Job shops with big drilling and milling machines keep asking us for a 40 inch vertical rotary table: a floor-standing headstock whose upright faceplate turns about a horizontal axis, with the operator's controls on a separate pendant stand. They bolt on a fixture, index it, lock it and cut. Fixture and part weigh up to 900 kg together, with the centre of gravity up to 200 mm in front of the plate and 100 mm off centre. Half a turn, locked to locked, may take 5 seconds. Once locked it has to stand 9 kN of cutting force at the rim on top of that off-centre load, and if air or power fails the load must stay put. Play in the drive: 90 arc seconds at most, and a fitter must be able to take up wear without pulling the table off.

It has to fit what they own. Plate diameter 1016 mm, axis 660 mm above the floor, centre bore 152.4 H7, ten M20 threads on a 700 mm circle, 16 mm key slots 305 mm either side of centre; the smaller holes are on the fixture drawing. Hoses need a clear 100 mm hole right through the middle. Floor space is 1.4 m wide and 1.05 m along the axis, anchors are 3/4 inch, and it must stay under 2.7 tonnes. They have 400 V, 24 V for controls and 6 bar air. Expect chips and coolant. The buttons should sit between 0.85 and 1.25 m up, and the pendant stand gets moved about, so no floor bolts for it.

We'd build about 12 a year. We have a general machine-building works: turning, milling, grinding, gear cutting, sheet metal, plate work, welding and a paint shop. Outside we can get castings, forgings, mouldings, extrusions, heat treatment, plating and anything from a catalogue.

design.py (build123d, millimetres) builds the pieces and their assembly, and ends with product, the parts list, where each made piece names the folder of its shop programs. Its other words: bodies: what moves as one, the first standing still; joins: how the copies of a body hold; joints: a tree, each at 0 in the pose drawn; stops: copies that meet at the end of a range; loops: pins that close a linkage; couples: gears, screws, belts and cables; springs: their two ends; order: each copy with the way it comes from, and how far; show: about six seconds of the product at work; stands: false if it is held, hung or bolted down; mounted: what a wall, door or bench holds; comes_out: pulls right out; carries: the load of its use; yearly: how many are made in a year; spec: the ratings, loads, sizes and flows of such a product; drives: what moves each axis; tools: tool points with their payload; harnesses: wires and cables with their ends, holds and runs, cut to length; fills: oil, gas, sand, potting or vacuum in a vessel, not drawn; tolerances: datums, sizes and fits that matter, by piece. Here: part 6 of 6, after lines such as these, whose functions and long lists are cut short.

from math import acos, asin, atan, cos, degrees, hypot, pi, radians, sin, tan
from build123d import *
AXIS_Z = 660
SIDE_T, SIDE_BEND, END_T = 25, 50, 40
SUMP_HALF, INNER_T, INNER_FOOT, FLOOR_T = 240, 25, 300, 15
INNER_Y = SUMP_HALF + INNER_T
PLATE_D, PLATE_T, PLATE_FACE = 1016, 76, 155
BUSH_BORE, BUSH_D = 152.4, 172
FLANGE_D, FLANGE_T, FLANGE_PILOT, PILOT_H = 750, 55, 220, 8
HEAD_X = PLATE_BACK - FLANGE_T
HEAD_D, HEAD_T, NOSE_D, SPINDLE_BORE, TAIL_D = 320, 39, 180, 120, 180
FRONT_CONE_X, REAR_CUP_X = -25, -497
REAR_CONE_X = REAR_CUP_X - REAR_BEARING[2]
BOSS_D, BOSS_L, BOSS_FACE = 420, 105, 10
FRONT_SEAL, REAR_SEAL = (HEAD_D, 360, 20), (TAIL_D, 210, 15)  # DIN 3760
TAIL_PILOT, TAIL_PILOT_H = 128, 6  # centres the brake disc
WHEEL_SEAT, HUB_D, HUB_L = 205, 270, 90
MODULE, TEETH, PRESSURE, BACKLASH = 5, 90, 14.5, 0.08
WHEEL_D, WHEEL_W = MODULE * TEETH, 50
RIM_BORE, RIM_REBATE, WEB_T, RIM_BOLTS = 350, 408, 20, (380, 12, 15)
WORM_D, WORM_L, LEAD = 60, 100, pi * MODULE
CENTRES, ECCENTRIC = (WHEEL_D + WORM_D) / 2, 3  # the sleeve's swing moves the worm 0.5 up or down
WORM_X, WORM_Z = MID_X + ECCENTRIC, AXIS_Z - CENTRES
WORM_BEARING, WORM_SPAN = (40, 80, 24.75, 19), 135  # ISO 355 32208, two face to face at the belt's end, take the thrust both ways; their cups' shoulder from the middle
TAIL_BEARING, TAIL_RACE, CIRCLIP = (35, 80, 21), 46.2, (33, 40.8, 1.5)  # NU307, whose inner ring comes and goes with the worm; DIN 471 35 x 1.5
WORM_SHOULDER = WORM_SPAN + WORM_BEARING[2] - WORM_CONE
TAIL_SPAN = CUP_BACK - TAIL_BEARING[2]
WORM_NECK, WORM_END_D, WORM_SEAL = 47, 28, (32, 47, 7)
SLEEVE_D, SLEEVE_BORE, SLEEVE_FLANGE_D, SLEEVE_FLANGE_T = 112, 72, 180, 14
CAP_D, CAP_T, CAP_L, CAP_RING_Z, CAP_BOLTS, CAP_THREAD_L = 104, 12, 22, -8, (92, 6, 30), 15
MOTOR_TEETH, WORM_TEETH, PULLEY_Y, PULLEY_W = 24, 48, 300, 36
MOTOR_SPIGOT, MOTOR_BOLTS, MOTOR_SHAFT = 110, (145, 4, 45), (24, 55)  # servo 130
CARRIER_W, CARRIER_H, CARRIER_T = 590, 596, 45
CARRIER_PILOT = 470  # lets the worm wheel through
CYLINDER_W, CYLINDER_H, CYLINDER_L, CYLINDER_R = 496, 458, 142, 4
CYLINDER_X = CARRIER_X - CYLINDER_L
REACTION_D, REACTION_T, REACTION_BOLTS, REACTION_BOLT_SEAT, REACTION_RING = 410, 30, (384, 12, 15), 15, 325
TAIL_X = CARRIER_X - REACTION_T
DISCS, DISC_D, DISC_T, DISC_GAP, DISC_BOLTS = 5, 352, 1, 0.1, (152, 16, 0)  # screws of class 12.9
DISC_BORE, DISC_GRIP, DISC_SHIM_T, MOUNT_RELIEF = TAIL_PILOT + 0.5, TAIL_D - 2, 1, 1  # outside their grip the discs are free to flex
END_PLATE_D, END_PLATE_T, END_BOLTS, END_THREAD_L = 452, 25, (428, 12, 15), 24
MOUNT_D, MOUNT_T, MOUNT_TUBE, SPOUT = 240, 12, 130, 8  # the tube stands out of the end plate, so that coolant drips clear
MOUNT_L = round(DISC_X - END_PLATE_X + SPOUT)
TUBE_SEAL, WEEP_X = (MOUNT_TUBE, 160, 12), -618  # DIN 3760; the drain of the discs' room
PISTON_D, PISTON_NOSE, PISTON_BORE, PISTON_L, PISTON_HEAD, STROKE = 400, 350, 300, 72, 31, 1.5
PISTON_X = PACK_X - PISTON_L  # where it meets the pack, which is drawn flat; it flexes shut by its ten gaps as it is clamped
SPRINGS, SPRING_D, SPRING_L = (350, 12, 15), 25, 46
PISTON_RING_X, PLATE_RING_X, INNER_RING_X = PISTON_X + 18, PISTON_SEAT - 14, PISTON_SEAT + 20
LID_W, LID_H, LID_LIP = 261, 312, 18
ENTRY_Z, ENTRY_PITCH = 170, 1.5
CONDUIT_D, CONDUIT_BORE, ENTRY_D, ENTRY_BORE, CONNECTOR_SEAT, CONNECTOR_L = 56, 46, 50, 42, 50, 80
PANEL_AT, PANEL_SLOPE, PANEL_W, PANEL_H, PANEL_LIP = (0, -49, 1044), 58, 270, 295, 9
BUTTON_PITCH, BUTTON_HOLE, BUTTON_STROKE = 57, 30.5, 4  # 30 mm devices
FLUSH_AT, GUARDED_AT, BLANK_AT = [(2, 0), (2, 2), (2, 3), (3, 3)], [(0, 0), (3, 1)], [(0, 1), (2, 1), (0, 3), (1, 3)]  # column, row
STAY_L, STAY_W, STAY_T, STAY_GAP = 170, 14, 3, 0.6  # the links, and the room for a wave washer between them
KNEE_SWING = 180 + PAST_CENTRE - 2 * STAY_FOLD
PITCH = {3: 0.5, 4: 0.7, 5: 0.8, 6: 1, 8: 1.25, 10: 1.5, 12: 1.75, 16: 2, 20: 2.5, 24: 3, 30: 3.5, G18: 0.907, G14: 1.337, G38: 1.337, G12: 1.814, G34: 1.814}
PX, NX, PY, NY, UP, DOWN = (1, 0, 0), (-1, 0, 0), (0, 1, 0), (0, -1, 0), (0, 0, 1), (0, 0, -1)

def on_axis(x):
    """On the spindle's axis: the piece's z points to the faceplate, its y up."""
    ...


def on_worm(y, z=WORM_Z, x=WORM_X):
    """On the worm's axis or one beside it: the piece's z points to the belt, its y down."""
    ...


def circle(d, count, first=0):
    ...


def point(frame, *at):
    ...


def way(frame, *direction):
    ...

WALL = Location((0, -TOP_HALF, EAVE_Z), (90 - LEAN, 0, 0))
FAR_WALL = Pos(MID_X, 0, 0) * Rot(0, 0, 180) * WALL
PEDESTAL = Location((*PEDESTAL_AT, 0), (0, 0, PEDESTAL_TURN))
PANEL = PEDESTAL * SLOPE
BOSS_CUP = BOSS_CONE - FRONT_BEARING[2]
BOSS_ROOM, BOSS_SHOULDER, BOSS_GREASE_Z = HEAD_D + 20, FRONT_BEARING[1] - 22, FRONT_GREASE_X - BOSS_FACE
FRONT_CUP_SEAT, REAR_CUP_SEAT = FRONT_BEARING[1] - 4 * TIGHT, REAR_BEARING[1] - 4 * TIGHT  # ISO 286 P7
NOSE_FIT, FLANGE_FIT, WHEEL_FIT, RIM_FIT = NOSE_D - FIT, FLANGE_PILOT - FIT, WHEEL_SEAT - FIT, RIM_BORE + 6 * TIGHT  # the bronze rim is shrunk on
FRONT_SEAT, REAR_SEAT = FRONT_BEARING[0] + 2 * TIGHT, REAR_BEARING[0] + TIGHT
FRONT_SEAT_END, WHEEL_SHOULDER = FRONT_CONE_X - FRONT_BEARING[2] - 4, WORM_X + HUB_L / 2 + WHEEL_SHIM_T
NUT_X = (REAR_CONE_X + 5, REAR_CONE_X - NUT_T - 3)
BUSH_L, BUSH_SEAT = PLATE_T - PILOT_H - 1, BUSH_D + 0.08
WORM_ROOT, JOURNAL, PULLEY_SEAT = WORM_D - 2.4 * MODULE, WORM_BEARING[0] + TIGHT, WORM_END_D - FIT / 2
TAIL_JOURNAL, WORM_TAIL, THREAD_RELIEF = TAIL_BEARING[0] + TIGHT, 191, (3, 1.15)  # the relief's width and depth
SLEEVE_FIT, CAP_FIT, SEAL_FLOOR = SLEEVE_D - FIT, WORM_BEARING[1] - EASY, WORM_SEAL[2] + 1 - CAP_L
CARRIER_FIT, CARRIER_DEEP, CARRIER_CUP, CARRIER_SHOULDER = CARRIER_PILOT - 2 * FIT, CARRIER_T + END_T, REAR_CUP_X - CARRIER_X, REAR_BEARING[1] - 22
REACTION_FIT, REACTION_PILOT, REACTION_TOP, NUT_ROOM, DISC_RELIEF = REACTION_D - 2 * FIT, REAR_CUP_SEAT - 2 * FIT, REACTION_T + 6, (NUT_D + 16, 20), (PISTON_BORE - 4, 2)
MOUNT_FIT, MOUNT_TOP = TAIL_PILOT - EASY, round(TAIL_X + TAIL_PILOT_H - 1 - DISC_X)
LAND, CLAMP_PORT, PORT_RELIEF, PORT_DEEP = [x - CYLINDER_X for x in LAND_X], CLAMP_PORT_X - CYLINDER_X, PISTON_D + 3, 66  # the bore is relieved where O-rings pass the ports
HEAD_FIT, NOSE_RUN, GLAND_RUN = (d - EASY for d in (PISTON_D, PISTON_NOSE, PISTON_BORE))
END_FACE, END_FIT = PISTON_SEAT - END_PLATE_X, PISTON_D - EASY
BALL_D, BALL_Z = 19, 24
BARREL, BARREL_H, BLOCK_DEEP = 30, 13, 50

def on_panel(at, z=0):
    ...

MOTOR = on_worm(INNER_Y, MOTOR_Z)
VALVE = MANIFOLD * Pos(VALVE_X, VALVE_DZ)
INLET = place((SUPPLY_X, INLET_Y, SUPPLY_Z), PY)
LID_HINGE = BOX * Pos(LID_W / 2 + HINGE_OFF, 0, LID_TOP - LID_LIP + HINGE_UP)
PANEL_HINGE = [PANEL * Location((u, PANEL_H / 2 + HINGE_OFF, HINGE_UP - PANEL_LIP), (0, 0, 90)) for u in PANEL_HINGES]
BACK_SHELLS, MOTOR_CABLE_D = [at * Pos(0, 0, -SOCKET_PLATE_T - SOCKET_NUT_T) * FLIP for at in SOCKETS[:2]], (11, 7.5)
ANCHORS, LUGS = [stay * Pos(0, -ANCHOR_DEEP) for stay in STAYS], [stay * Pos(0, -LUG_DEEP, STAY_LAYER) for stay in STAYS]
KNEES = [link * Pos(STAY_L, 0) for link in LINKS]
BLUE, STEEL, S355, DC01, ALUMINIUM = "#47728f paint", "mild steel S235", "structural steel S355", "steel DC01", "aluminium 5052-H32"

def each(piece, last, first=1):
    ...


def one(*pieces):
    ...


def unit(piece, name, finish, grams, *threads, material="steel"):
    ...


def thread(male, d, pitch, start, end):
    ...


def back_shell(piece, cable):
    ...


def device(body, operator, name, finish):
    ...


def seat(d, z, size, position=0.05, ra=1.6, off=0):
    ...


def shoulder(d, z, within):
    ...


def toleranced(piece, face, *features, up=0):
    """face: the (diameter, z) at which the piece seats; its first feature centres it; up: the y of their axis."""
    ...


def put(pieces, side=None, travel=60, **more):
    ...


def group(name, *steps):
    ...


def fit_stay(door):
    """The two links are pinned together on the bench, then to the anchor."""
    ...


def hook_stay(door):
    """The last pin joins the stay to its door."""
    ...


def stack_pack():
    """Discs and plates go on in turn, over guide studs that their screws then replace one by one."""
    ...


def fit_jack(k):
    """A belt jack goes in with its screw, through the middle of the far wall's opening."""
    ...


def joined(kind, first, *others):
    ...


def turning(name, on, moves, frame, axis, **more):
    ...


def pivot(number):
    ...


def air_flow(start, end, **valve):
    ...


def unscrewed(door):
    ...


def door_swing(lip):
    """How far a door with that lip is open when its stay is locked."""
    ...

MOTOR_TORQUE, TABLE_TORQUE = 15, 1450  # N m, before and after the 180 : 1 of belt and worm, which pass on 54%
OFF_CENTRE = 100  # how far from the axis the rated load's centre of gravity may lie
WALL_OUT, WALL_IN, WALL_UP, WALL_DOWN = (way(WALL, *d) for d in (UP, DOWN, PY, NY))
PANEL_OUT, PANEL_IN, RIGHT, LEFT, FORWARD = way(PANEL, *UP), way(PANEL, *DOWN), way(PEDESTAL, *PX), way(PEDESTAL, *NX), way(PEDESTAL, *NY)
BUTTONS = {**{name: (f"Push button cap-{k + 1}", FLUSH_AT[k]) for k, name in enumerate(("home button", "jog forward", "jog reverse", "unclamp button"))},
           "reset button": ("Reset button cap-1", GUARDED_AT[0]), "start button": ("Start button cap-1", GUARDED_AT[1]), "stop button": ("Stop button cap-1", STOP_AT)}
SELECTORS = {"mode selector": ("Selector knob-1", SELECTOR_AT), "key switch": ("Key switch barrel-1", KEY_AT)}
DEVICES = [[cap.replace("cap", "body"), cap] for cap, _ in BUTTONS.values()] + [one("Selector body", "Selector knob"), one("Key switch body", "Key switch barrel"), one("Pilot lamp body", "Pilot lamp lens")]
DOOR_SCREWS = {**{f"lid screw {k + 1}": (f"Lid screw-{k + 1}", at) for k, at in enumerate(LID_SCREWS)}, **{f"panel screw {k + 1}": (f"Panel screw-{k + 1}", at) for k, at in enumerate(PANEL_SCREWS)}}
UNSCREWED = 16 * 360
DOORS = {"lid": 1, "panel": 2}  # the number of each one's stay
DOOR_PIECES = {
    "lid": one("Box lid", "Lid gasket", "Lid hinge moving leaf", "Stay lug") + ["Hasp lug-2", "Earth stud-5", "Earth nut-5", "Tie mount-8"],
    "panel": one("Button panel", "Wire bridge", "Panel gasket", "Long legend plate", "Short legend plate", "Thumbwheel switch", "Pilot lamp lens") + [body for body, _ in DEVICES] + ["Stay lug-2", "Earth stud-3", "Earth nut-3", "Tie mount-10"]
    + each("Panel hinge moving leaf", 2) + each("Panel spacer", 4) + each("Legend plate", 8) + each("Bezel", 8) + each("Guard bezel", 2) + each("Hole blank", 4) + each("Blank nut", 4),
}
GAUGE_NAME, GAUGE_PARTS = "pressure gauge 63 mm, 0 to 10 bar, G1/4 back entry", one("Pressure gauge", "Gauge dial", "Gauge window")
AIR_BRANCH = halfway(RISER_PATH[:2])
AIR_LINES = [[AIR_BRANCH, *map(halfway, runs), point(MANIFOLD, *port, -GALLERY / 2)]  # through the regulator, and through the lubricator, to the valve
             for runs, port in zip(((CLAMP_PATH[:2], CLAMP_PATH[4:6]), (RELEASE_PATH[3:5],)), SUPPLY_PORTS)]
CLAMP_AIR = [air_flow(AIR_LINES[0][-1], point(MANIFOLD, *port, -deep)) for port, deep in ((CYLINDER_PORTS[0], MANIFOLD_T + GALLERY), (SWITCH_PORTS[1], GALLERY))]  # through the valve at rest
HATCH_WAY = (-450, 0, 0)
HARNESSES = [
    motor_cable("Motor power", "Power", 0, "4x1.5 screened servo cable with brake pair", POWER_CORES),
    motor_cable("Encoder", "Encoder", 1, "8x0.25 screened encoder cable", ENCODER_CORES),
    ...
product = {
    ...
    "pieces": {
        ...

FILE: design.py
        **unit("Encoder socket", "M23 signal socket, 12 poles, crimp contacts", "blackened steel", 70, thread(True, 25, 1.5, 0, -14), material="zinc"),
        **back_shell("Power back shell", MOTOR_CABLE_D[0]), **back_shell("Encoder back shell", MOTOR_CABLE_D[1]),
        **unit("Control socket", "M27 signal socket, 28 poles, 24 V", "blackened steel", 70, thread(True, 25, 1.5, 0, -14), material="zinc"),
        **unit("Socket nut", "lock nut M25x1.5", "chrome", 10, thread(False, 25, 1.5, 0, 4), material="brass"),
        **unit("Conduit connector", "liquid-tight conduit connector M50x1.5", "#74756c paint", 480, thread(True, ENTRY_D, ENTRY_PITCH, 0, -12)),
        **unit("Conduit elbow", "liquid-tight conduit elbow M50x1.5, 45 degrees, swivelling", "zinc steel", 700, thread(True, ENTRY_D, ENTRY_PITCH, 0, -8)),
        **unit("Conduit ferrule", "liquid-tight conduit elbow M50x1.5, 45 degrees, swivelling", "black plastic", 13, material="PA6"),
        **unit("Conduit nut", "lock nut M50x1.5", "zinc steel", 32, thread(False, ENTRY_D, ENTRY_PITCH, 0, 5)),
        **unit("Flexible conduit", "liquid-tight flexible conduit 56 x 46, jacketed", "#6c6e62 plastic", 6500, material="TPE"),  # a wound steel core in a soft jacket
        **device("Push button body", "Push button cap", "30 mm flush push button, 1 NO, 24 V", "#3a3638 plastic"),
        **device("Reset button body", "Reset button cap", "30 mm guarded push button, red, 1 NO, 24 V", "#9c3048 plastic"),
        **device("Start button body", "Start button cap", "30 mm guarded push button, black, 1 NO, 24 V", "#3a3638 plastic"),
        **device("Stop button body", "Stop button cap", "30 mm push-pull emergency stop button, 2 NC with direct opening, 24 V", "#a02830 plastic"),
        **device("Selector body", "Selector knob", "30 mm selector switch, 2 positions, 24 V", "#3a3638 plastic"),
        **device("Key switch body", "Key switch barrel", "30 mm key switch, 2 positions, 24 V", "brass"),
        **device("Pilot lamp body", "Pilot lamp lens", "30 mm pilot lamp, green LED, 24 V 0.5 W", "#2f8f55 plastic"),
        **unit("Spare key", "second key of the key switch", "brass", 8, material="brass"), **unit("Key ring", "split key ring 25", "steel", 1),
        **unit("Bezel", "bezel ring M30x1.5", "chrome", 14, thread(False, BARREL, 1.5, 0, 13), material="zinc"),
        **unit("Guard bezel", "guard ring M30x1.5", "chrome", 30, thread(False, BARREL, 1.5, 0, 14), material="zinc"),
        **unit("Thumbwheel switch", "thumbwheel switch, BCD, 24 V, push-in", "#59626a plastic", 25, material="PA6"),
        **unit("Hole blank", "blanking plug M30x1.5", BLUE, 10, thread(True, BARREL, 1.5, 0, -8), material="PA6"),
        **unit("Blank nut", "lock nut M30x1.5", "black plastic", 3, thread(False, BARREL, 1.5, 0, 5), material="PA6"),
    },
    "bodies": {
        "frame": ["Base plate-1"],
        "table": one("Faceplate", "Centre bush", "Rim plug", "Table flange", "Spindle", "Front bearing inner ring", "Rear bearing inner ring", "Wheel shim", "Wheel key", "Wheel hub", "Worm wheel", "Bearing spacer")
        + one("Lock washer", "Spindle nut", "Disc shim", "Disc mounting ring") + each("Brake disc", DISCS) + each("Disc spacer", DISCS - 1) + each("Disc screw", 16)
        + each("Fixture key", 2) + each("Fixture key screw", 2) + each("Faceplate screw", 10) + each("Flange screw", 12) + each("Dowel", 2) + each("Wheel screw", 12),
        "worm": one("Worm", "Cone spacer", "Worm nut", "Worm pulley", "Tail bearing inner ring", "Worm circlip") + ["Pulley key-2", "Pulley set screw-2"] + each("Worm bearing inner ring", 2),
        "rotor": one("Servo motor shaft", "Motor pulley", "Pulley key", "Pulley set screw"),
        "piston": one("Clamp piston", "Bore O-ring"),
        "inlet handle": one("Inlet valve handle"),
        **{door: DOOR_PIECES[door] + pivot(k + 4) for door, k in DOORS.items()},
        **{f"{door} stay link": [f"Stay link-{k}", *pivot(k + 2)] for door, k in DOORS.items()},
        **{f"{door} lock link": [f"Stay lock link-{k}", f"Stay stop pin-{k}"] for door, k in DOORS.items()},
        **{name: [copy] + one("Key ring", "Spare key") * (name == "key switch") for name, (copy, _) in {**BUTTONS, **SELECTORS, **DOOR_SCREWS}.items()},  # ring and spare key dangle from the key
    },
    "joins": [
        # MAG fillet and bevel welds, oil-tight round the sump; the housing is stress-relieved, then machined. Beads and bevels are not drawn
        *joined("weld", "Base plate-1", *one("Front wall", "Rear wall", "Near side wall", "Far side wall"), *each("Gusset", 2), *each("Short gusset", 2)),
        *joined("weld", "Front wall-1", *one("Front boss", "Near inner wall", "Far inner wall", "Sump floor", "Top plate", "Near side wall", "Far side wall")),
        *joined("weld", "Rear wall-1", *one("Near inner wall", "Far inner wall", "Sump floor", "Top plate", "Near side wall", "Far side wall", "Main earth stud"), "Earth stud-6"),
        *joined("weld", "Sump floor-1", *one("Near inner wall", "Far inner wall")),
        *joined("weld", "Top plate-1", *one("Near inner wall", "Far inner wall", "Near side wall", "Far side wall", "Lifting hole floor")),
        *joined("weld", "Near side wall-1", *each("Gusset", 2)), *joined("weld", "Far side wall-1", *each("Short gusset", 2)),
        *joined("weld", "Column-1", *one("Column flange", "Column head")),
        # TIG seams, spot and stud welds on the enclosures
        *joined("weld", "Junction box-1", *each("Box foot", 2), *one("Box rim", "Lid bracket", "Lid hinge fixed leaf", "Hasp lug"), "Earth stud-4"),
        *joined("weld", "Box lid-1", "Lid hinge moving leaf-1", "Hasp lug-2", "Stay lug-1", "Earth stud-5"),
        *joined("weld", "Valve cover-1", "Valve cover side-1"), *joined("weld", "Console shell-1", *each("Console side", 2), "Console frame-1", *each("Panel hinge fixed leaf", 2), "Earth stud-2", "Earth stud-7"),
        *joined("weld", "Console frame-1", *each("Console side", 2), *each("Panel nut", 4), "Stay anchor-2"), *joined("weld", "Box rim-1", "Stay anchor-1"), *joined("weld", "Terminal plate-1", "Earth stud-1"),
        *joined("weld", "Button panel-1", *each("Panel hinge moving leaf", 2), "Wire bridge-1", "Stay lug-2", "Earth stud-3"), *joined("weld", "Socket plate-1", "Earth stud-8"),
        *joined("press", "Faceplate-1", "Centre bush-1"), *joined("press", "Spindle-1", *one("Dowel", "Front bearing inner ring", "Rear bearing inner ring")), *joined("press", "Table flange-1", "Dowel-2"),
        *joined("press", "Front boss-1", *one("Front lip seal", "Front bearing outer ring")), *joined("press", "Bearing carrier-1", "Rear bearing outer ring-1"),
        *joined("press", "Wheel hub-1", "Worm wheel-1"), *joined("press", "Worm-1", *each("Worm bearing inner ring", 2), "Tail bearing inner ring-1"),  # the wheel is warmed and shrunk on
        *joined("press", "Seal cap-1", "Worm lip seal-1"), *joined("press", "Reaction ring-1", "Rear lip seal-1"), *joined("press", "Clamp end plate-1", *each("Guide pin", 2), "Tube lip seal-1"),
        *joined("press", "Junction box-1", *each("Standoff", 4)), *joined("snap", "Button panel-1", "Thumbwheel switch-1"),
        *joined("press", "Terminal plate-1", *each("Rail nut", 2)),
        *joined("press", "Lid hinge fixed leaf-1", "Lid hinge pin-1"), *[[f"Panel hinge pin-{k}", f"Panel hinge fixed leaf-{k}", "press"] for k in (1, 2)],
        *[[f"Stay stop pin-{k}", f"Stay lock link-{k}", "press"] for k in (1, 2)],
        # cutting rings and conduit ferrules are drawn tight by union nuts, and can be undone
        *joined("crimp", "Supply tube-1", *one("Inlet valve body", "Branch tee")), *joined("crimp", "Riser tube-1", *one("Branch tee", "Elbow")),
        *joined("crimp", "Clamp air tube-1", "Long elbow-1", "Short elbow-2"), *joined("crimp", "Release air tube-1", "Short elbow-1", "Short elbow-3"),
        *joined("crimp", "Flexible conduit-1", *one("Conduit connector", "Conduit elbow")),
        *joined("crimp", "Pressure gauge-1", "Gauge window-1"),
        *joined("clamp", "DIN rail-1", "Terminal strip-1"),
        *joined("glue", "Terminal plate-1", *each("Tie mount", 4)), *joined("glue", "Console shell-1", "Tie mount-5", "Tie mount-9"), *joined("glue", "Clamp cylinder-1", "Tie mount-6"), *joined("glue", "Valve cover-1", "Edge grommet-1"),
        *joined("glue", "Junction box-1", "Tie mount-7"), *joined("glue", "Box lid-1", "Lid gasket-1", "Tie mount-8"),
        *joined("glue", "Button panel-1", *one("Panel gasket", "Short legend plate"), *each("Panel spacer", 4), "Tie mount-10"), *joined("glue", "Clamp end plate-1", *each("Tie mount", 12, 11)),
        *joined("linked", "Key ring-1", *one("Key switch barrel", "Spare key")),
    ],
    "joints": [
        turning("table", "frame", "table", on_axis(0), UP, after={"clamp": STROKE}),
        turning("worm", "frame", "worm", on_worm(0), UP),
        turning("motor", "frame", "rotor", MOTOR, UP),
        {"name": "clamp", "type": "slide", "on": "frame", "moves": "piston", "at": (PISTON_X, 0, AXIS_Z), "axis": NX, "range": [0, STROKE]},
        turning("air inlet", "frame", "inlet handle", INLET * Pos(13, 0, BALL_Z), NX, range=[0, 90], holds_by=one("Inlet valve body", "Inlet valve handle")),
        turning("box lid", "frame", "lid", LID_HINGE, PY, range=[0, door_swing(LID_LIP)], holds_by="hand", after=unscrewed("lid")),
        turning("panel", "frame", "panel", PANEL_HINGE[0], PY, range=[0, door_swing(PANEL_LIP)], holds_by="hand", after=unscrewed("panel")),
        *[turning(f"{door} stay", "frame", f"{door} stay link", ANCHORS[k - 1], UP) for door, k in DOORS.items()],
        *[turning(f"{door} stay knee", f"{door} stay link", f"{door} lock link", KNEES[k - 1], DOWN, range=[0, KNEE_SWING], holds_by="hand", after=unscrewed(door)) for door, k in DOORS.items()],
        *[{**turning(name, "frame", name, at, UP), "type": "screw", "pitch": PITCH[5], "range": [0, UNSCREWED], "comes_out": True} for name, (_, at) in DOOR_SCREWS.items()],
        *[{**turning(name, "panel", name, on_panel(at), DOWN), "type": "slide", "range": [0, BUTTON_STROKE]} for name, (_, at) in BUTTONS.items()],
        *[turning(name, "panel", name, on_panel(at), DOWN, range=[0, 90]) for name, (_, at) in SELECTORS.items()],
    ],
    "stops": [{"joint": "clamp", "at": 0, "between": ["Clamp piston-1", f"Brake plate-{DISCS}"]}, {"joint": "clamp", "at": STROKE, "between": one("Clamp piston", "Clamp end plate")},
              *[{"joint": f"{door} stay knee", "at": KNEE_SWING, "between": [f"Stay stop pin-{k}", f"Stay link-{k}"]} for door, k in DOORS.items()]],
    "loops": [{"between": [f"{door} lock link", door], "at": point(LUGS[k - 1], 0, 0, STAY_T), "axis": way(LUGS[k - 1], *UP)} for door, k in DOORS.items()],
    "couples": [  # listed from the table backward: the motor drives the worm, and the worm the table
        {"follows": "worm", "drive": "table", "ratio": -TEETH, "between": one("Worm", "Worm wheel")},
        {"follows": "motor", "drive": "worm", "between": one("Motor pulley", "Worm pulley"), "belt": "Toothed belt-1"},
    ],
    "springs": [{"copy": f"Clamp spring-{k + 1}", "from": ["frame", point(on_axis(PISTON_X - SPRING_L), *at, 0)], "to": ["piston", point(on_axis(PISTON_X), *at, 0)]} for k, at in enumerate(circle(*SPRINGS))],
    "drives": [
        {"joint": "table", "by": one("Servo motor case", "Servo motor shaft"), "rated": TABLE_TORQUE, "peak": 2 * TABLE_TORQUE, "speed": 66, "brake": True},
        {"joint": "clamp", "by": one("Clamp cylinder", "Clamp piston"), "rated": 17000, "peak": 30000, "speed": 7.5, "brake": False},  # rated: it releases at 6 bar; peak: it clamps at 5.5 bar
    ],
    "tools": [{"on": "Faceplate-1", "at": (PLATE_FACE, OFF_CENTRE, AXIS_Z), "payload_kg": 1000}],
    "carries": [{"on": ["Faceplate-1"], "newtons": 9810}],
    "tolerances": {
        **toleranced("Front boss", (BOSS_SHOULDER + 10, BOSS_CUP), seat(FRONT_CUP_SEAT, BOSS_CUP + 20, "JS7"), seat(FRONT_SEAL[1], -10, "H8", 0.1), shoulder(BOSS_D - 20, 0, 0.1)),
        # the weldment's bores are cut in one set-up, and placed from the front boss's seat and shoulder
        **toleranced("Rear wall", (CARRIER_PILOT + 40, 0), seat(CARRIER_PILOT, END_T / 2, "H7"), up=AXIS_Z),
        **toleranced("Near inner wall", (SLEEVE_D + 20, 0), seat(SLEEVE_D, -INNER_T / 2, "H7", 0.1)), **toleranced("Far inner wall", (SLEEVE_D + 20, 0), seat(SLEEVE_D, -INNER_T / 2, "H7", 0.1)),
        **toleranced("Bearing carrier", (CARRIER_PILOT + 40, CARRIER_T), seat(CARRIER_FIT, CARRIER_T + 5, "js7"), seat(REAR_CUP_SEAT, CARRIER_CUP - 20, "JS7")),
        **toleranced("Spindle", (FRONT_SEAT + 14, FRONT_CONE_X), seat(FRONT_SEAT, FRONT_CONE_X - 25, "js6", 0.025, 0.8), seat(REAR_SEAT, REAR_CONE_X + 25, "js6", 0.025, 0.8), seat(WHEEL_FIT, WORM_X, "js6", 0.025, 0.8),
                     seat(NOSE_FIT, HEAD_X + 3, "js6", 0.025, 0.8), seat(HEAD_D, 0, "h9", 0.05, 0.4), seat(TAIL_D, TAIL_X + 10, "h9", 0.05, 0.4), seat(TAIL_PILOT, TAIL_X + 3, "H8"), shoulder(WHEEL_SEAT + 8, WHEEL_SHOULDER, 0.1)),
        **toleranced("Table flange", (NOSE_D + 30, 0), seat(NOSE_D, 4, "H7"), seat(FLANGE_FIT, FLANGE_T + 3, "js7")),
        **toleranced("Faceplate", (FLANGE_PILOT + 100, 0), seat(FLANGE_PILOT, 4, "H7"), seat(BUSH_D, PLATE_T / 2, "H7"), {"at": (PLATE_D / 2 - 50, 0, PLATE_T), "place": 0.025}),
        **toleranced("Centre bush", (BUSH_BORE + 8, -BUSH_L), seat(BUSH_SEAT, -BUSH_L / 2, "js6", 0.025, 0.8), seat(BUSH_BORE, -BUSH_L / 2, "H7", 0.025, 0.8)),  # its bore: as honed in the faceplate
        **toleranced("Wheel hub", (WHEEL_SEAT + 8, HUB_L / 2), seat(WHEEL_SEAT, 0, "H6", 0.03, 0.8), seat(RIM_FIT, 0, [0, 0.036], 0.03, 0.8), shoulder(RIM_BOLTS[0], WEB_T - WHEEL_W / 2, 0.1)),
        **toleranced("Worm wheel", (RIM_BOLTS[0], WEB_T - WHEEL_W / 2), seat(RIM_BORE, 10, [-0.057, 0])),  # 0.09 to 0.18 tight, which centres the rim; its screws carry the torque
        **toleranced("Worm", (WORM_NECK - 4, WORM_SHOULDER), seat(JOURNAL, WORM_SHOULDER + 12, "js6", 0.025, 0.8), seat(TAIL_JOURNAL, -TAIL_SPAN - 12, "js6", 0.025, 0.8),
                     seat(PULLEY_SEAT, PULLEY_Y + 18, "js6", 0.03, 0.8)),
        **toleranced("Eccentric sleeve", (SLEEVE_D + 1, INNER_Y), seat(SLEEVE_FIT, INNER_Y - 8, "js7"), seat(WORM_BEARING[1], WORM_SPAN + 12, "H7", 0.1, 0.8, ECCENTRIC),
                     seat(TAIL_BEARING[1], -TAIL_SPAN - 12, "H7", 0.1, 0.8, ECCENTRIC)),
        **toleranced("Seal cap", (CAP_D - 4, 0), seat(CAP_FIT, -3, "js8"), seat(WORM_SEAL[1], SEAL_FLOOR - 3, "H8")),
        **toleranced("Reaction ring", (REACTION_PILOT + 20, REACTION_T), seat(REACTION_PILOT, REACTION_T + 2, "js7"), seat(REACTION_FIT, REACTION_T / 2, "js7"), seat(REAR_SEAL[1], 10, "H8", 0.1), shoulder(PISTON_NOSE, 0, 0.05)),
        **toleranced("Disc mounting ring", (DISC_GRIP - 4, 0), seat(MOUNT_FIT, MOUNT_TOP / 2, "js8"), seat(MOUNT_TUBE, SPOUT + 5 - MOUNT_L, "h9", 0.05, 0.4)),
        **toleranced("Clamp cylinder", (REACTION_D + 20, CYLINDER_L), seat(REACTION_D, CYLINDER_L - 15, "H7"), seat(PISTON_D, PISTON_RING_X - CYLINDER_X, "H7", 0.05, 0.4), seat(PISTON_NOSE, LAND[1] - 3, "H7")),
        **toleranced("Clamp piston", (PISTON_BORE + 20, PISTON_L), seat(HEAD_FIT, 10, "js7", 0.03, 0.8), seat(NOSE_RUN, PISTON_HEAD + 20, "js7", 0.03, 0.4), seat(PISTON_BORE, PISTON_L / 2, "H7", 0.03, 0.4)),
        **toleranced("Clamp end plate", (END_PLATE_D - 10, END_PLATE_T), seat(END_FIT, END_PLATE_T + 5, "js8"), seat(GLAND_RUN, END_FACE + 8, "js8"), seat(TUBE_SEAL[1], 7, "H8", 0.1)),
        "together": [["Faceplate", "Table flange"], ["Table flange", "Spindle"]],
    },
    "fills": [{"in": "Sump floor-1", "of": "mineral oil", "litres": 18}],
    "order": [
        put("Base plate-1"), put("Front wall-1", UP), put("Rear wall-1", UP), put("Sump floor-1", UP, 600), put("Front boss-1", PX, 120), put("Near inner wall-1", NY, 300), put("Far inner wall-1", PY, 300),
        group("top plate", put("Top plate-1"), put("Lifting hole floor-1", DOWN, 20)), put("@top plate", UP),
        put("Near side wall-1", NY, 400), put("Far side wall-1", PY, 400), put(each("Gusset", 2), NY, 150), put(each("Short gusset", 2), PY, 150), *[put(f"Main earth {piece}-1", NX, 30) for piece in ("stud", "washer", "nut")],
        put("Earth stud-6", DOWN, 20), put("Earth nut-6", DOWN, 20), put("Motor shield-1", PX, 150), put(each("Shield screw", 4), path=[(0, 0, 30), (150, 0, 0)]),
        put(each("Levelling nut", 6), UP, 40), put(each("Levelling nut", 8, 7), PX, 120), put(each("Levelling screw", 6), UP, 110), put(each("Levelling screw", 8, 7), path=[(0, 0, 95), (120, 0, 0)]),
        put("Drain plug-1", DOWN, 30), put("Oil level pipe-1", PY, 260), put("Oil level socket-1", PY, 80), put("Oil sight glass-1", PY), put(one("Filler plug", "Breather") + each("Grease nipple", 2), UP),
        # the sleeve's blind end is closed on the bench, and is never opened in the housing
        group("sleeve", put("Eccentric sleeve-1"), put(each("Sleeve O-ring", 2), NY, 560), put("Tail bearing outer ring-1", NY, 130), put("Cup spacer-1", NY, 110),
              group("blind cap", put("Blind cap-1"), put("Cap shim-1", PY, 30), put("Cap O-ring-1", PY, 30)), put("@blind cap", NY, 30), put(each("Worm cap screw", 6), NY, 40)),
        put("@sleeve", PY, 850), put(each("Sleeve washer", 4), PY, 260), put(each("Sleeve screw", 4), PY, 280), put("Front lip seal-1", PX, 30),
        # the bare spindle goes in on a bar through its bore, which lies on two stands until the nut is tight
        group("spindle", put("Spindle-1"), put(one("Front bearing inner ring", "Front bearing outer ring"), NX, 600), put("Dowel-1", PX, 40)),
        put("@spindle", PX, 650), put("Grease retainer-1", NX, 520), put(each("Retainer screw", 4), NX, 520), put("Wheel shim-1", NX, 420), put("Wheel key-1", path=[(0, 0, 40), HATCH_WAY]),
        # the wheel is carried in on a lifting arm that is bolted to the three threads of its hub
        group("wheel", put("Wheel hub-1"), put("Worm wheel-1", PX, 90), put(each("Wheel screw", 12), NX)),
        put("@wheel", NX, 420), put("Bearing spacer-1", NX, 320),
        group("carrier", put("Bearing carrier-1"), put(["Carrier O-ring-1", "Grease retainer-2"], PX, 30), put(each("Retainer screw", 8, 5), PX, 30)),
        put("@carrier", NX, 130), put(each("Carrier screw", 12), NX, 90), put(one("Rear bearing inner ring", "Rear bearing outer ring"), NX, 120), put("Lock washer-1", path=[(NUT_X[1] - REAR_CONE_X, 0, 0), (0, 0, 2), (-40, 0, 0)]), put("Spindle nut-1", NX, 70),
        group("worm", put("Worm-1"), *[put([f"Worm bearing inner ring-{k}", f"Worm bearing outer ring-{k}"], PY, 220) for k in (1, 2)], put("Cone spacer-1", PY, 170), put("Worm nut-1", PY, 170), put("Tail bearing inner ring-1", NY, 40), put("Worm circlip-1", NY, 20)),
        put("@worm", PY, 720, lead=LEAD, at=(WORM_X, 0, WORM_Z)), put("Cup spacer-2", PY, 400),
        group("seal cap", put("Seal cap-1"), put("Cap shim-2", NY, 30), put("Cap O-ring-2", NY, 30), put("Worm lip seal-1", NY, 20)),
        put("@seal cap", PY, 400), put(each("Worm cap screw", 12, 7), PY, 40),
        group("table flange", put("Table flange-1"), put("Dowel-2", PX, 40)),  # the flange lies with its back on the press's table
        put("@table flange", PX), put(each("Flange screw", 12), PX, 90),
        group("faceplate", put("Faceplate-1"), put("Centre bush-1", PX, 90), put(each("Fixture key", 2), PX, 20), put(each("Fixture key screw", 2), PX, 30)),  # the bush is honed once it is in
        put("@faceplate", PX), put(each("Faceplate screw", 10), NX, 100), put("Rim plug-1", UP, 40),  # each screw goes in over the top plate, as the table is turned by its worm
        group("reaction ring", put("Reaction ring-1"), put("Rear lip seal-1", NX, 30), put("Reaction O-ring-1", PX, 20)),
        put("@reaction ring", NX), put(each("Reaction ring screw", 12), NX), *stack_pack(), put(each("Brake plate screw", 6), NX), put("Disc mounting ring-1", NX), put(each("Disc screw", 16), NX, 170),
        group("cylinder", put("Clamp cylinder-1"), put("Nose O-ring-1", PX, 70)),
        put("@cylinder", NX, 190), put(each("Cylinder screw", 4), NX, 180),
        group("piston", put("Clamp piston-1"), put("Bore O-ring-1", NX, 30)),
        put("@piston", NX, 150),
        group("end plate", put("Clamp end plate-1"), put(each("Guide pin", 2) + each("Clamp spring", 12), PX, 80), put(["Bore O-ring-2", "Inner O-ring-1"], PX, 70), put("Tube lip seal-1", NX, 30)),
        put("@end plate", NX, 110), put(each("End plate screw", 12), NX), put("Home switch-1", NX, 130), put("Home switch nut-1", NX, 90), put(each("Tie mount", 12, 11), NX),
        group("motor", put("Motor plate-1"), put(one("Servo motor case", "Servo motor shaft"), NY, 80), *[put(f"Motor washer-{k + 1}", path=[(0, -20, 0), way(MOTOR, *at, 0)]) for k, at in enumerate(circle(*MOTOR_BOLTS))],
              put(each("Motor screw", 4), NY, 320), put("Pulley key-1", DOWN, 20), put("Motor pulley-1", PY), put("Pulley set screw-1", DOWN, 30)),
        # the motor is slid in on a block on the base; the screws of its plate, the jacks and the guard are all worked through the far wall's opening
        put("@motor", path=[(0, 75, 0), HATCH_WAY]), *[put(each(piece, 4), PY, 280) for piece in ("Motor plate washer", "Motor plate screw")],
        *fit_jack(1), *fit_jack(2), put(each("Jack block screw", 4), PY, 260),
        put("Pulley key-2", DOWN, 20), put("Worm pulley-1", path=[(0, 45, 0), HATCH_WAY]), put("Pulley set screw-2", DOWN), put("Toothed belt-1", in_place="wound"),  # the endless belt is slipped on slack
        put("Belt guard-1", path=[(0, 60, 0), (0, 0, -30), HATCH_WAY]), put(each("Guard screw", 4), PY, 260),

        put("Access cover-1", PY, 150), put(each("Access cover screw", 2), PY, 20), put(each("Access cover screw", 4, 3), way(FAR_WALL, *UP), 20),
        group("socket plate", put("Socket plate-1"), put("Earth stud-8", PX, 20), put("Earth nut-8", PX, 20),
              put(one("Power socket", "Encoder socket"), NX, 30), put(each("Socket nut", 2), PX, 30), put(one("Power back shell", "Encoder back shell"), PX, 30)),
        put("@socket plate", NX, 40), put(each("Socket plate screw", 4), NX, 20), put("Rear cover-1", NX, 40), put(each("Rear cover screw", 8), NX, 20),
        group("manifold", put("Valve manifold-1"), put(each("Port O-ring", 3), PY, 20), put(each("Short elbow", 3, 2), DOWN, 30), put("Silencer-1", UP, 20), put(each("Manifold plug", 2), NX, 20)),
        put("@manifold", NY), put("Tie mount-6", NY), put(each("Manifold screw", 4), NY, 100),
        put(each("Pressure switch", 2), NY), group("valve", put("Solenoid valve-1"), put("Valve gasket-1", PY, 20)), put("@valve", NY), put(each("Valve screw", 4), NY, 80),
        put("Data plate-1", WALL_OUT, 20), put(each("Data plate screw", 4), WALL_OUT, 20), put(each("Label plate", 3), WALL_OUT, 20), put(each("Label screw", 12), WALL_OUT, 20),
        group("air set", put(one("Lubricator head", "Lubricator bowl", "Lubricator dome")), put("Branch tee-1", PX, 30), put("Short elbow-1", NX, 30), put("Riser tube-1", WALL_UP, 30),
              group("regulator", put("Filter regulator-1"), put("Elbow-1", PX, 30), put("Long elbow-1", NX, 30)), put("@regulator", WALL_UP, 30),
              put("Release air tube-1", WALL_DOWN, 25), put("Clamp air tube-1", WALL_DOWN, 25), put("Supply tube-1", WALL_DOWN, 25), put(one("Inlet valve body", "Inlet valve handle"), PY, 70)),
        put("Regulator spacer-1", WALL_OUT), put("@air set", NY, 100), put(each("Regulator screw", 2), WALL_OUT, 90), put(GAUGE_PARTS, WALL_OUT, 30),
        put(each("Tube clip", 3), PX, 30), put(each("Clip screw", 3), PX, 30),
        group("junction box", put("Junction box-1"), put("Earth stud-4", WALL_OUT), group("box rim", put("Box rim-1"), put("Stay anchor-1", WALL_IN, 20)), put("@box rim", WALL_OUT),
              put(each("Box foot", 2), WALL_IN, 20), put("Lid bracket-1", NX, 20), put("Lid hinge fixed leaf-1", PX, 20), put("Hasp lug-1", WALL_DOWN, 20), put(each("Standoff", 4), WALL_IN, 20),
              put(["Earth nut-4", "Tie mount-7"], path=[(-25, 0, 0), way(WALL, 0, 0, 60)]),
              group("terminals", put("Terminal plate-1"), put(each("Rail nut", 2), WALL_IN, 20), put("Earth stud-1", WALL_OUT, 20), put("Earth nut-1", WALL_OUT, 20),
                    put("DIN rail-1", WALL_OUT, 20), put(each("Rail screw", 2), WALL_OUT, 20), put(["Terminal strip-1", *each("Tie mount", 4)], WALL_OUT, 20)),
              put("@terminals", WALL_OUT, 140), put(each("Terminal plate screw", 4), WALL_OUT, 140), put("Blank nut-5", path=[way(WALL, 0, 0, -20), way(WALL, 0, -30, 0)]), put("Hole blank-5", WALL_UP, 20),
              put(each("Cable gland", 4), NX, 20), put(each("Gland nut", 4), path=[(25, 0, 0), way(WALL, 0, 0, 120)]),
              put(one("Control socket", "Conduit connector"), WALL_DOWN, 30), put(["Socket nut-3", "Conduit nut-1"], WALL_UP, 20),
              group("lid", put("Box lid-1"), put("Hasp lug-2", WALL_DOWN, 20), put("Lid hinge moving leaf-1", PX, 20), put(["Stay lug-1", "Earth stud-5"], WALL_IN, 30), put(["Lid gasket-1", "Earth nut-5", "Tie mount-8"], WALL_IN, 40)),
              *fit_stay("lid"), put("@lid", WALL_OUT), *hook_stay("lid"), put("Lid hinge pin-1", WALL_UP, 300), put(each("Lid screw", 2), WALL_OUT, 30)),
        put("@junction box", WALL_OUT), put(each("Box screw", 4), WALL_OUT, 20),
        group("valve cover", put("Valve cover-1"), put("Valve cover side-1", NX, 20), put("Edge grommet-1", PY, 50)),
        put("@valve cover", path=[(0, -140, 0), (-12, 0, 0), (0, -80, 0)]), put(each("Valve cover screw", 4), NY, 20),
        group("pedestal", put("Column flange-1"), put("Column-1", UP), put("Column head-1", UP), put("Floor plate-1", DOWN), put(each("Column screw", 8), UP, 20), put(one("Conduit elbow", "Conduit ferrule"), way(PEDESTAL, *PY), 30),
              group("console", put("Console shell-1"), put("Earth stud-2", UP, 20), put("Earth nut-2", UP, 20), put("Earth stud-7", FORWARD, 20), put("Earth nut-7", FORWARD, 20),
                    put("Console side-1", LEFT, 20), put("Console side-2", RIGHT, 20),
                    group("console frame", put("Console frame-1"), put(["Stay anchor-2", *each("Panel nut", 4)], PANEL_IN, 20)), put("@console frame", PANEL_OUT),
                    put(each("Panel hinge fixed leaf", 2), UP, 20), put(["Tie mount-5", "Tie mount-9"], FORWARD, 250)),
              put("@console", UP), put(["Column grommet-1", *each("Console screw", 4)], path=[(0, 0, 60), way(PANEL, 0, 0, 200)]),
              group("panel", put("Button panel-1"), put(each("Panel hinge moving leaf", 2), way(PANEL, *PY), 20), put(["Wire bridge-1", "Stay lug-2", "Earth stud-3"], PANEL_IN), put(["Panel gasket-1", "Earth nut-3", "Tie mount-10"], PANEL_IN, 80),
                    put(each("Panel spacer", 4), PANEL_IN, 20), *[put(pair, PANEL_IN) for pair in DEVICES], put(each("Legend plate", 8) + one("Long legend plate", "Short legend plate"), PANEL_OUT), put(each("Bezel", 8) + each("Guard bezel", 2), PANEL_OUT),
                    put(each("Hole blank", 4) + one("Thumbwheel switch"), PANEL_OUT), put(each("Blank nut", 4), PANEL_IN)),
              *fit_stay("panel"), put("@panel", PANEL_OUT, 80), *hook_stay("panel"), put("Panel hinge pin-1", LEFT, 40), put("Panel hinge pin-2", RIGHT, 40), put(each("Panel screw", 4), PANEL_OUT, 20)),
        put("@pedestal", NX, 300), put("Flexible conduit-1", in_place="threaded"), put("Spare key-1", PANEL_OUT), put("Key ring-1", in_place="opened"),  # the conduit is laid and pushed into its fittings
    ],
    "harnesses": HARNESSES,
    "show": [
        {"move": {"start button": BUTTON_STROKE}, "seconds": 0.3}, {"move": {"start button": 0, "clamp": STROKE}, "seconds": 0.3}, {"move": {"table": 180}, "seconds": 3}, {"move": {"clamp": 0}, "seconds": 0.4},
        {"move": {"clamp": STROKE}, "seconds": 0.2}, {"move": {"table": 270}, "seconds": 1.6}, {"move": {"clamp": 0}, "seconds": 0.4},
    ],
    "stands": False,  # anchored through its hollow levelling screws, which bear on grouted steel plates
    "mounted": each("Levelling screw", 8) + one("Floor plate"),  # the pedestal is not bolted down, and stands by its weight
    "spec": {
        "grams": 2402000,
        "size": [None, None, 1175],  # the pedestal stands where it is put
        "volts": 400, "watts": 3100, "rpm": 2000,
        "mates": [["Faceplate-1", "PCD 700"], ["Faceplate-1", "M12"], ["Top plate-1", "M30"], ["Servo motor case-1", "servo 130", point(MOTOR, 0, 0, 0), PY], ["Motor plate-1", "servo 130 input", point(MOTOR, 0, 0, 0), NY],
                  ["Valve manifold-1", "ISO 2 base", point(VALVE, 0, 0, 0), NY], ["Solenoid valve-1", "ISO 2 valve", point(VALVE, 0, 0, 0), PY],
                  ["Worm-1", "keyed shaft 28"], ["Worm pulley-1", "keyed hub 28"], ["Inlet valve body-1", "G3/8 port"], ["Button panel-1", "30 hole", point(on_panel(BLANK_AT[0]), 0, 0, 0), PANEL_OUT]],
        "flows": [air_flow(point(INLET, 0, 0, 50), AIR_BRANCH, open={"air inlet": 0}, shut={"air inlet": 90}), *[air_flow(*leg) for line in AIR_LINES for leg in zip(line, line[1:])], *CLAMP_AIR],
        "work": [{"drive": "motor", "by": "motor", "out": "table", "travel": 360 * MOTOR_TEETH / WORM_TEETH / TEETH, "newtons": 1000 * TABLE_TORQUE, "rated": 1000 * MOTOR_TORQUE}],
        "loads": [{"joint": "table", "newton_metres": TABLE_TORQUE}, {"in": "Clamp cylinder-1", "bar": 6}, {"on": "Faceplate-1", "newtons": 9810, "way": DOWN, "at": (PLATE_FACE + 250, 0, AXIS_Z)}],
    },
}
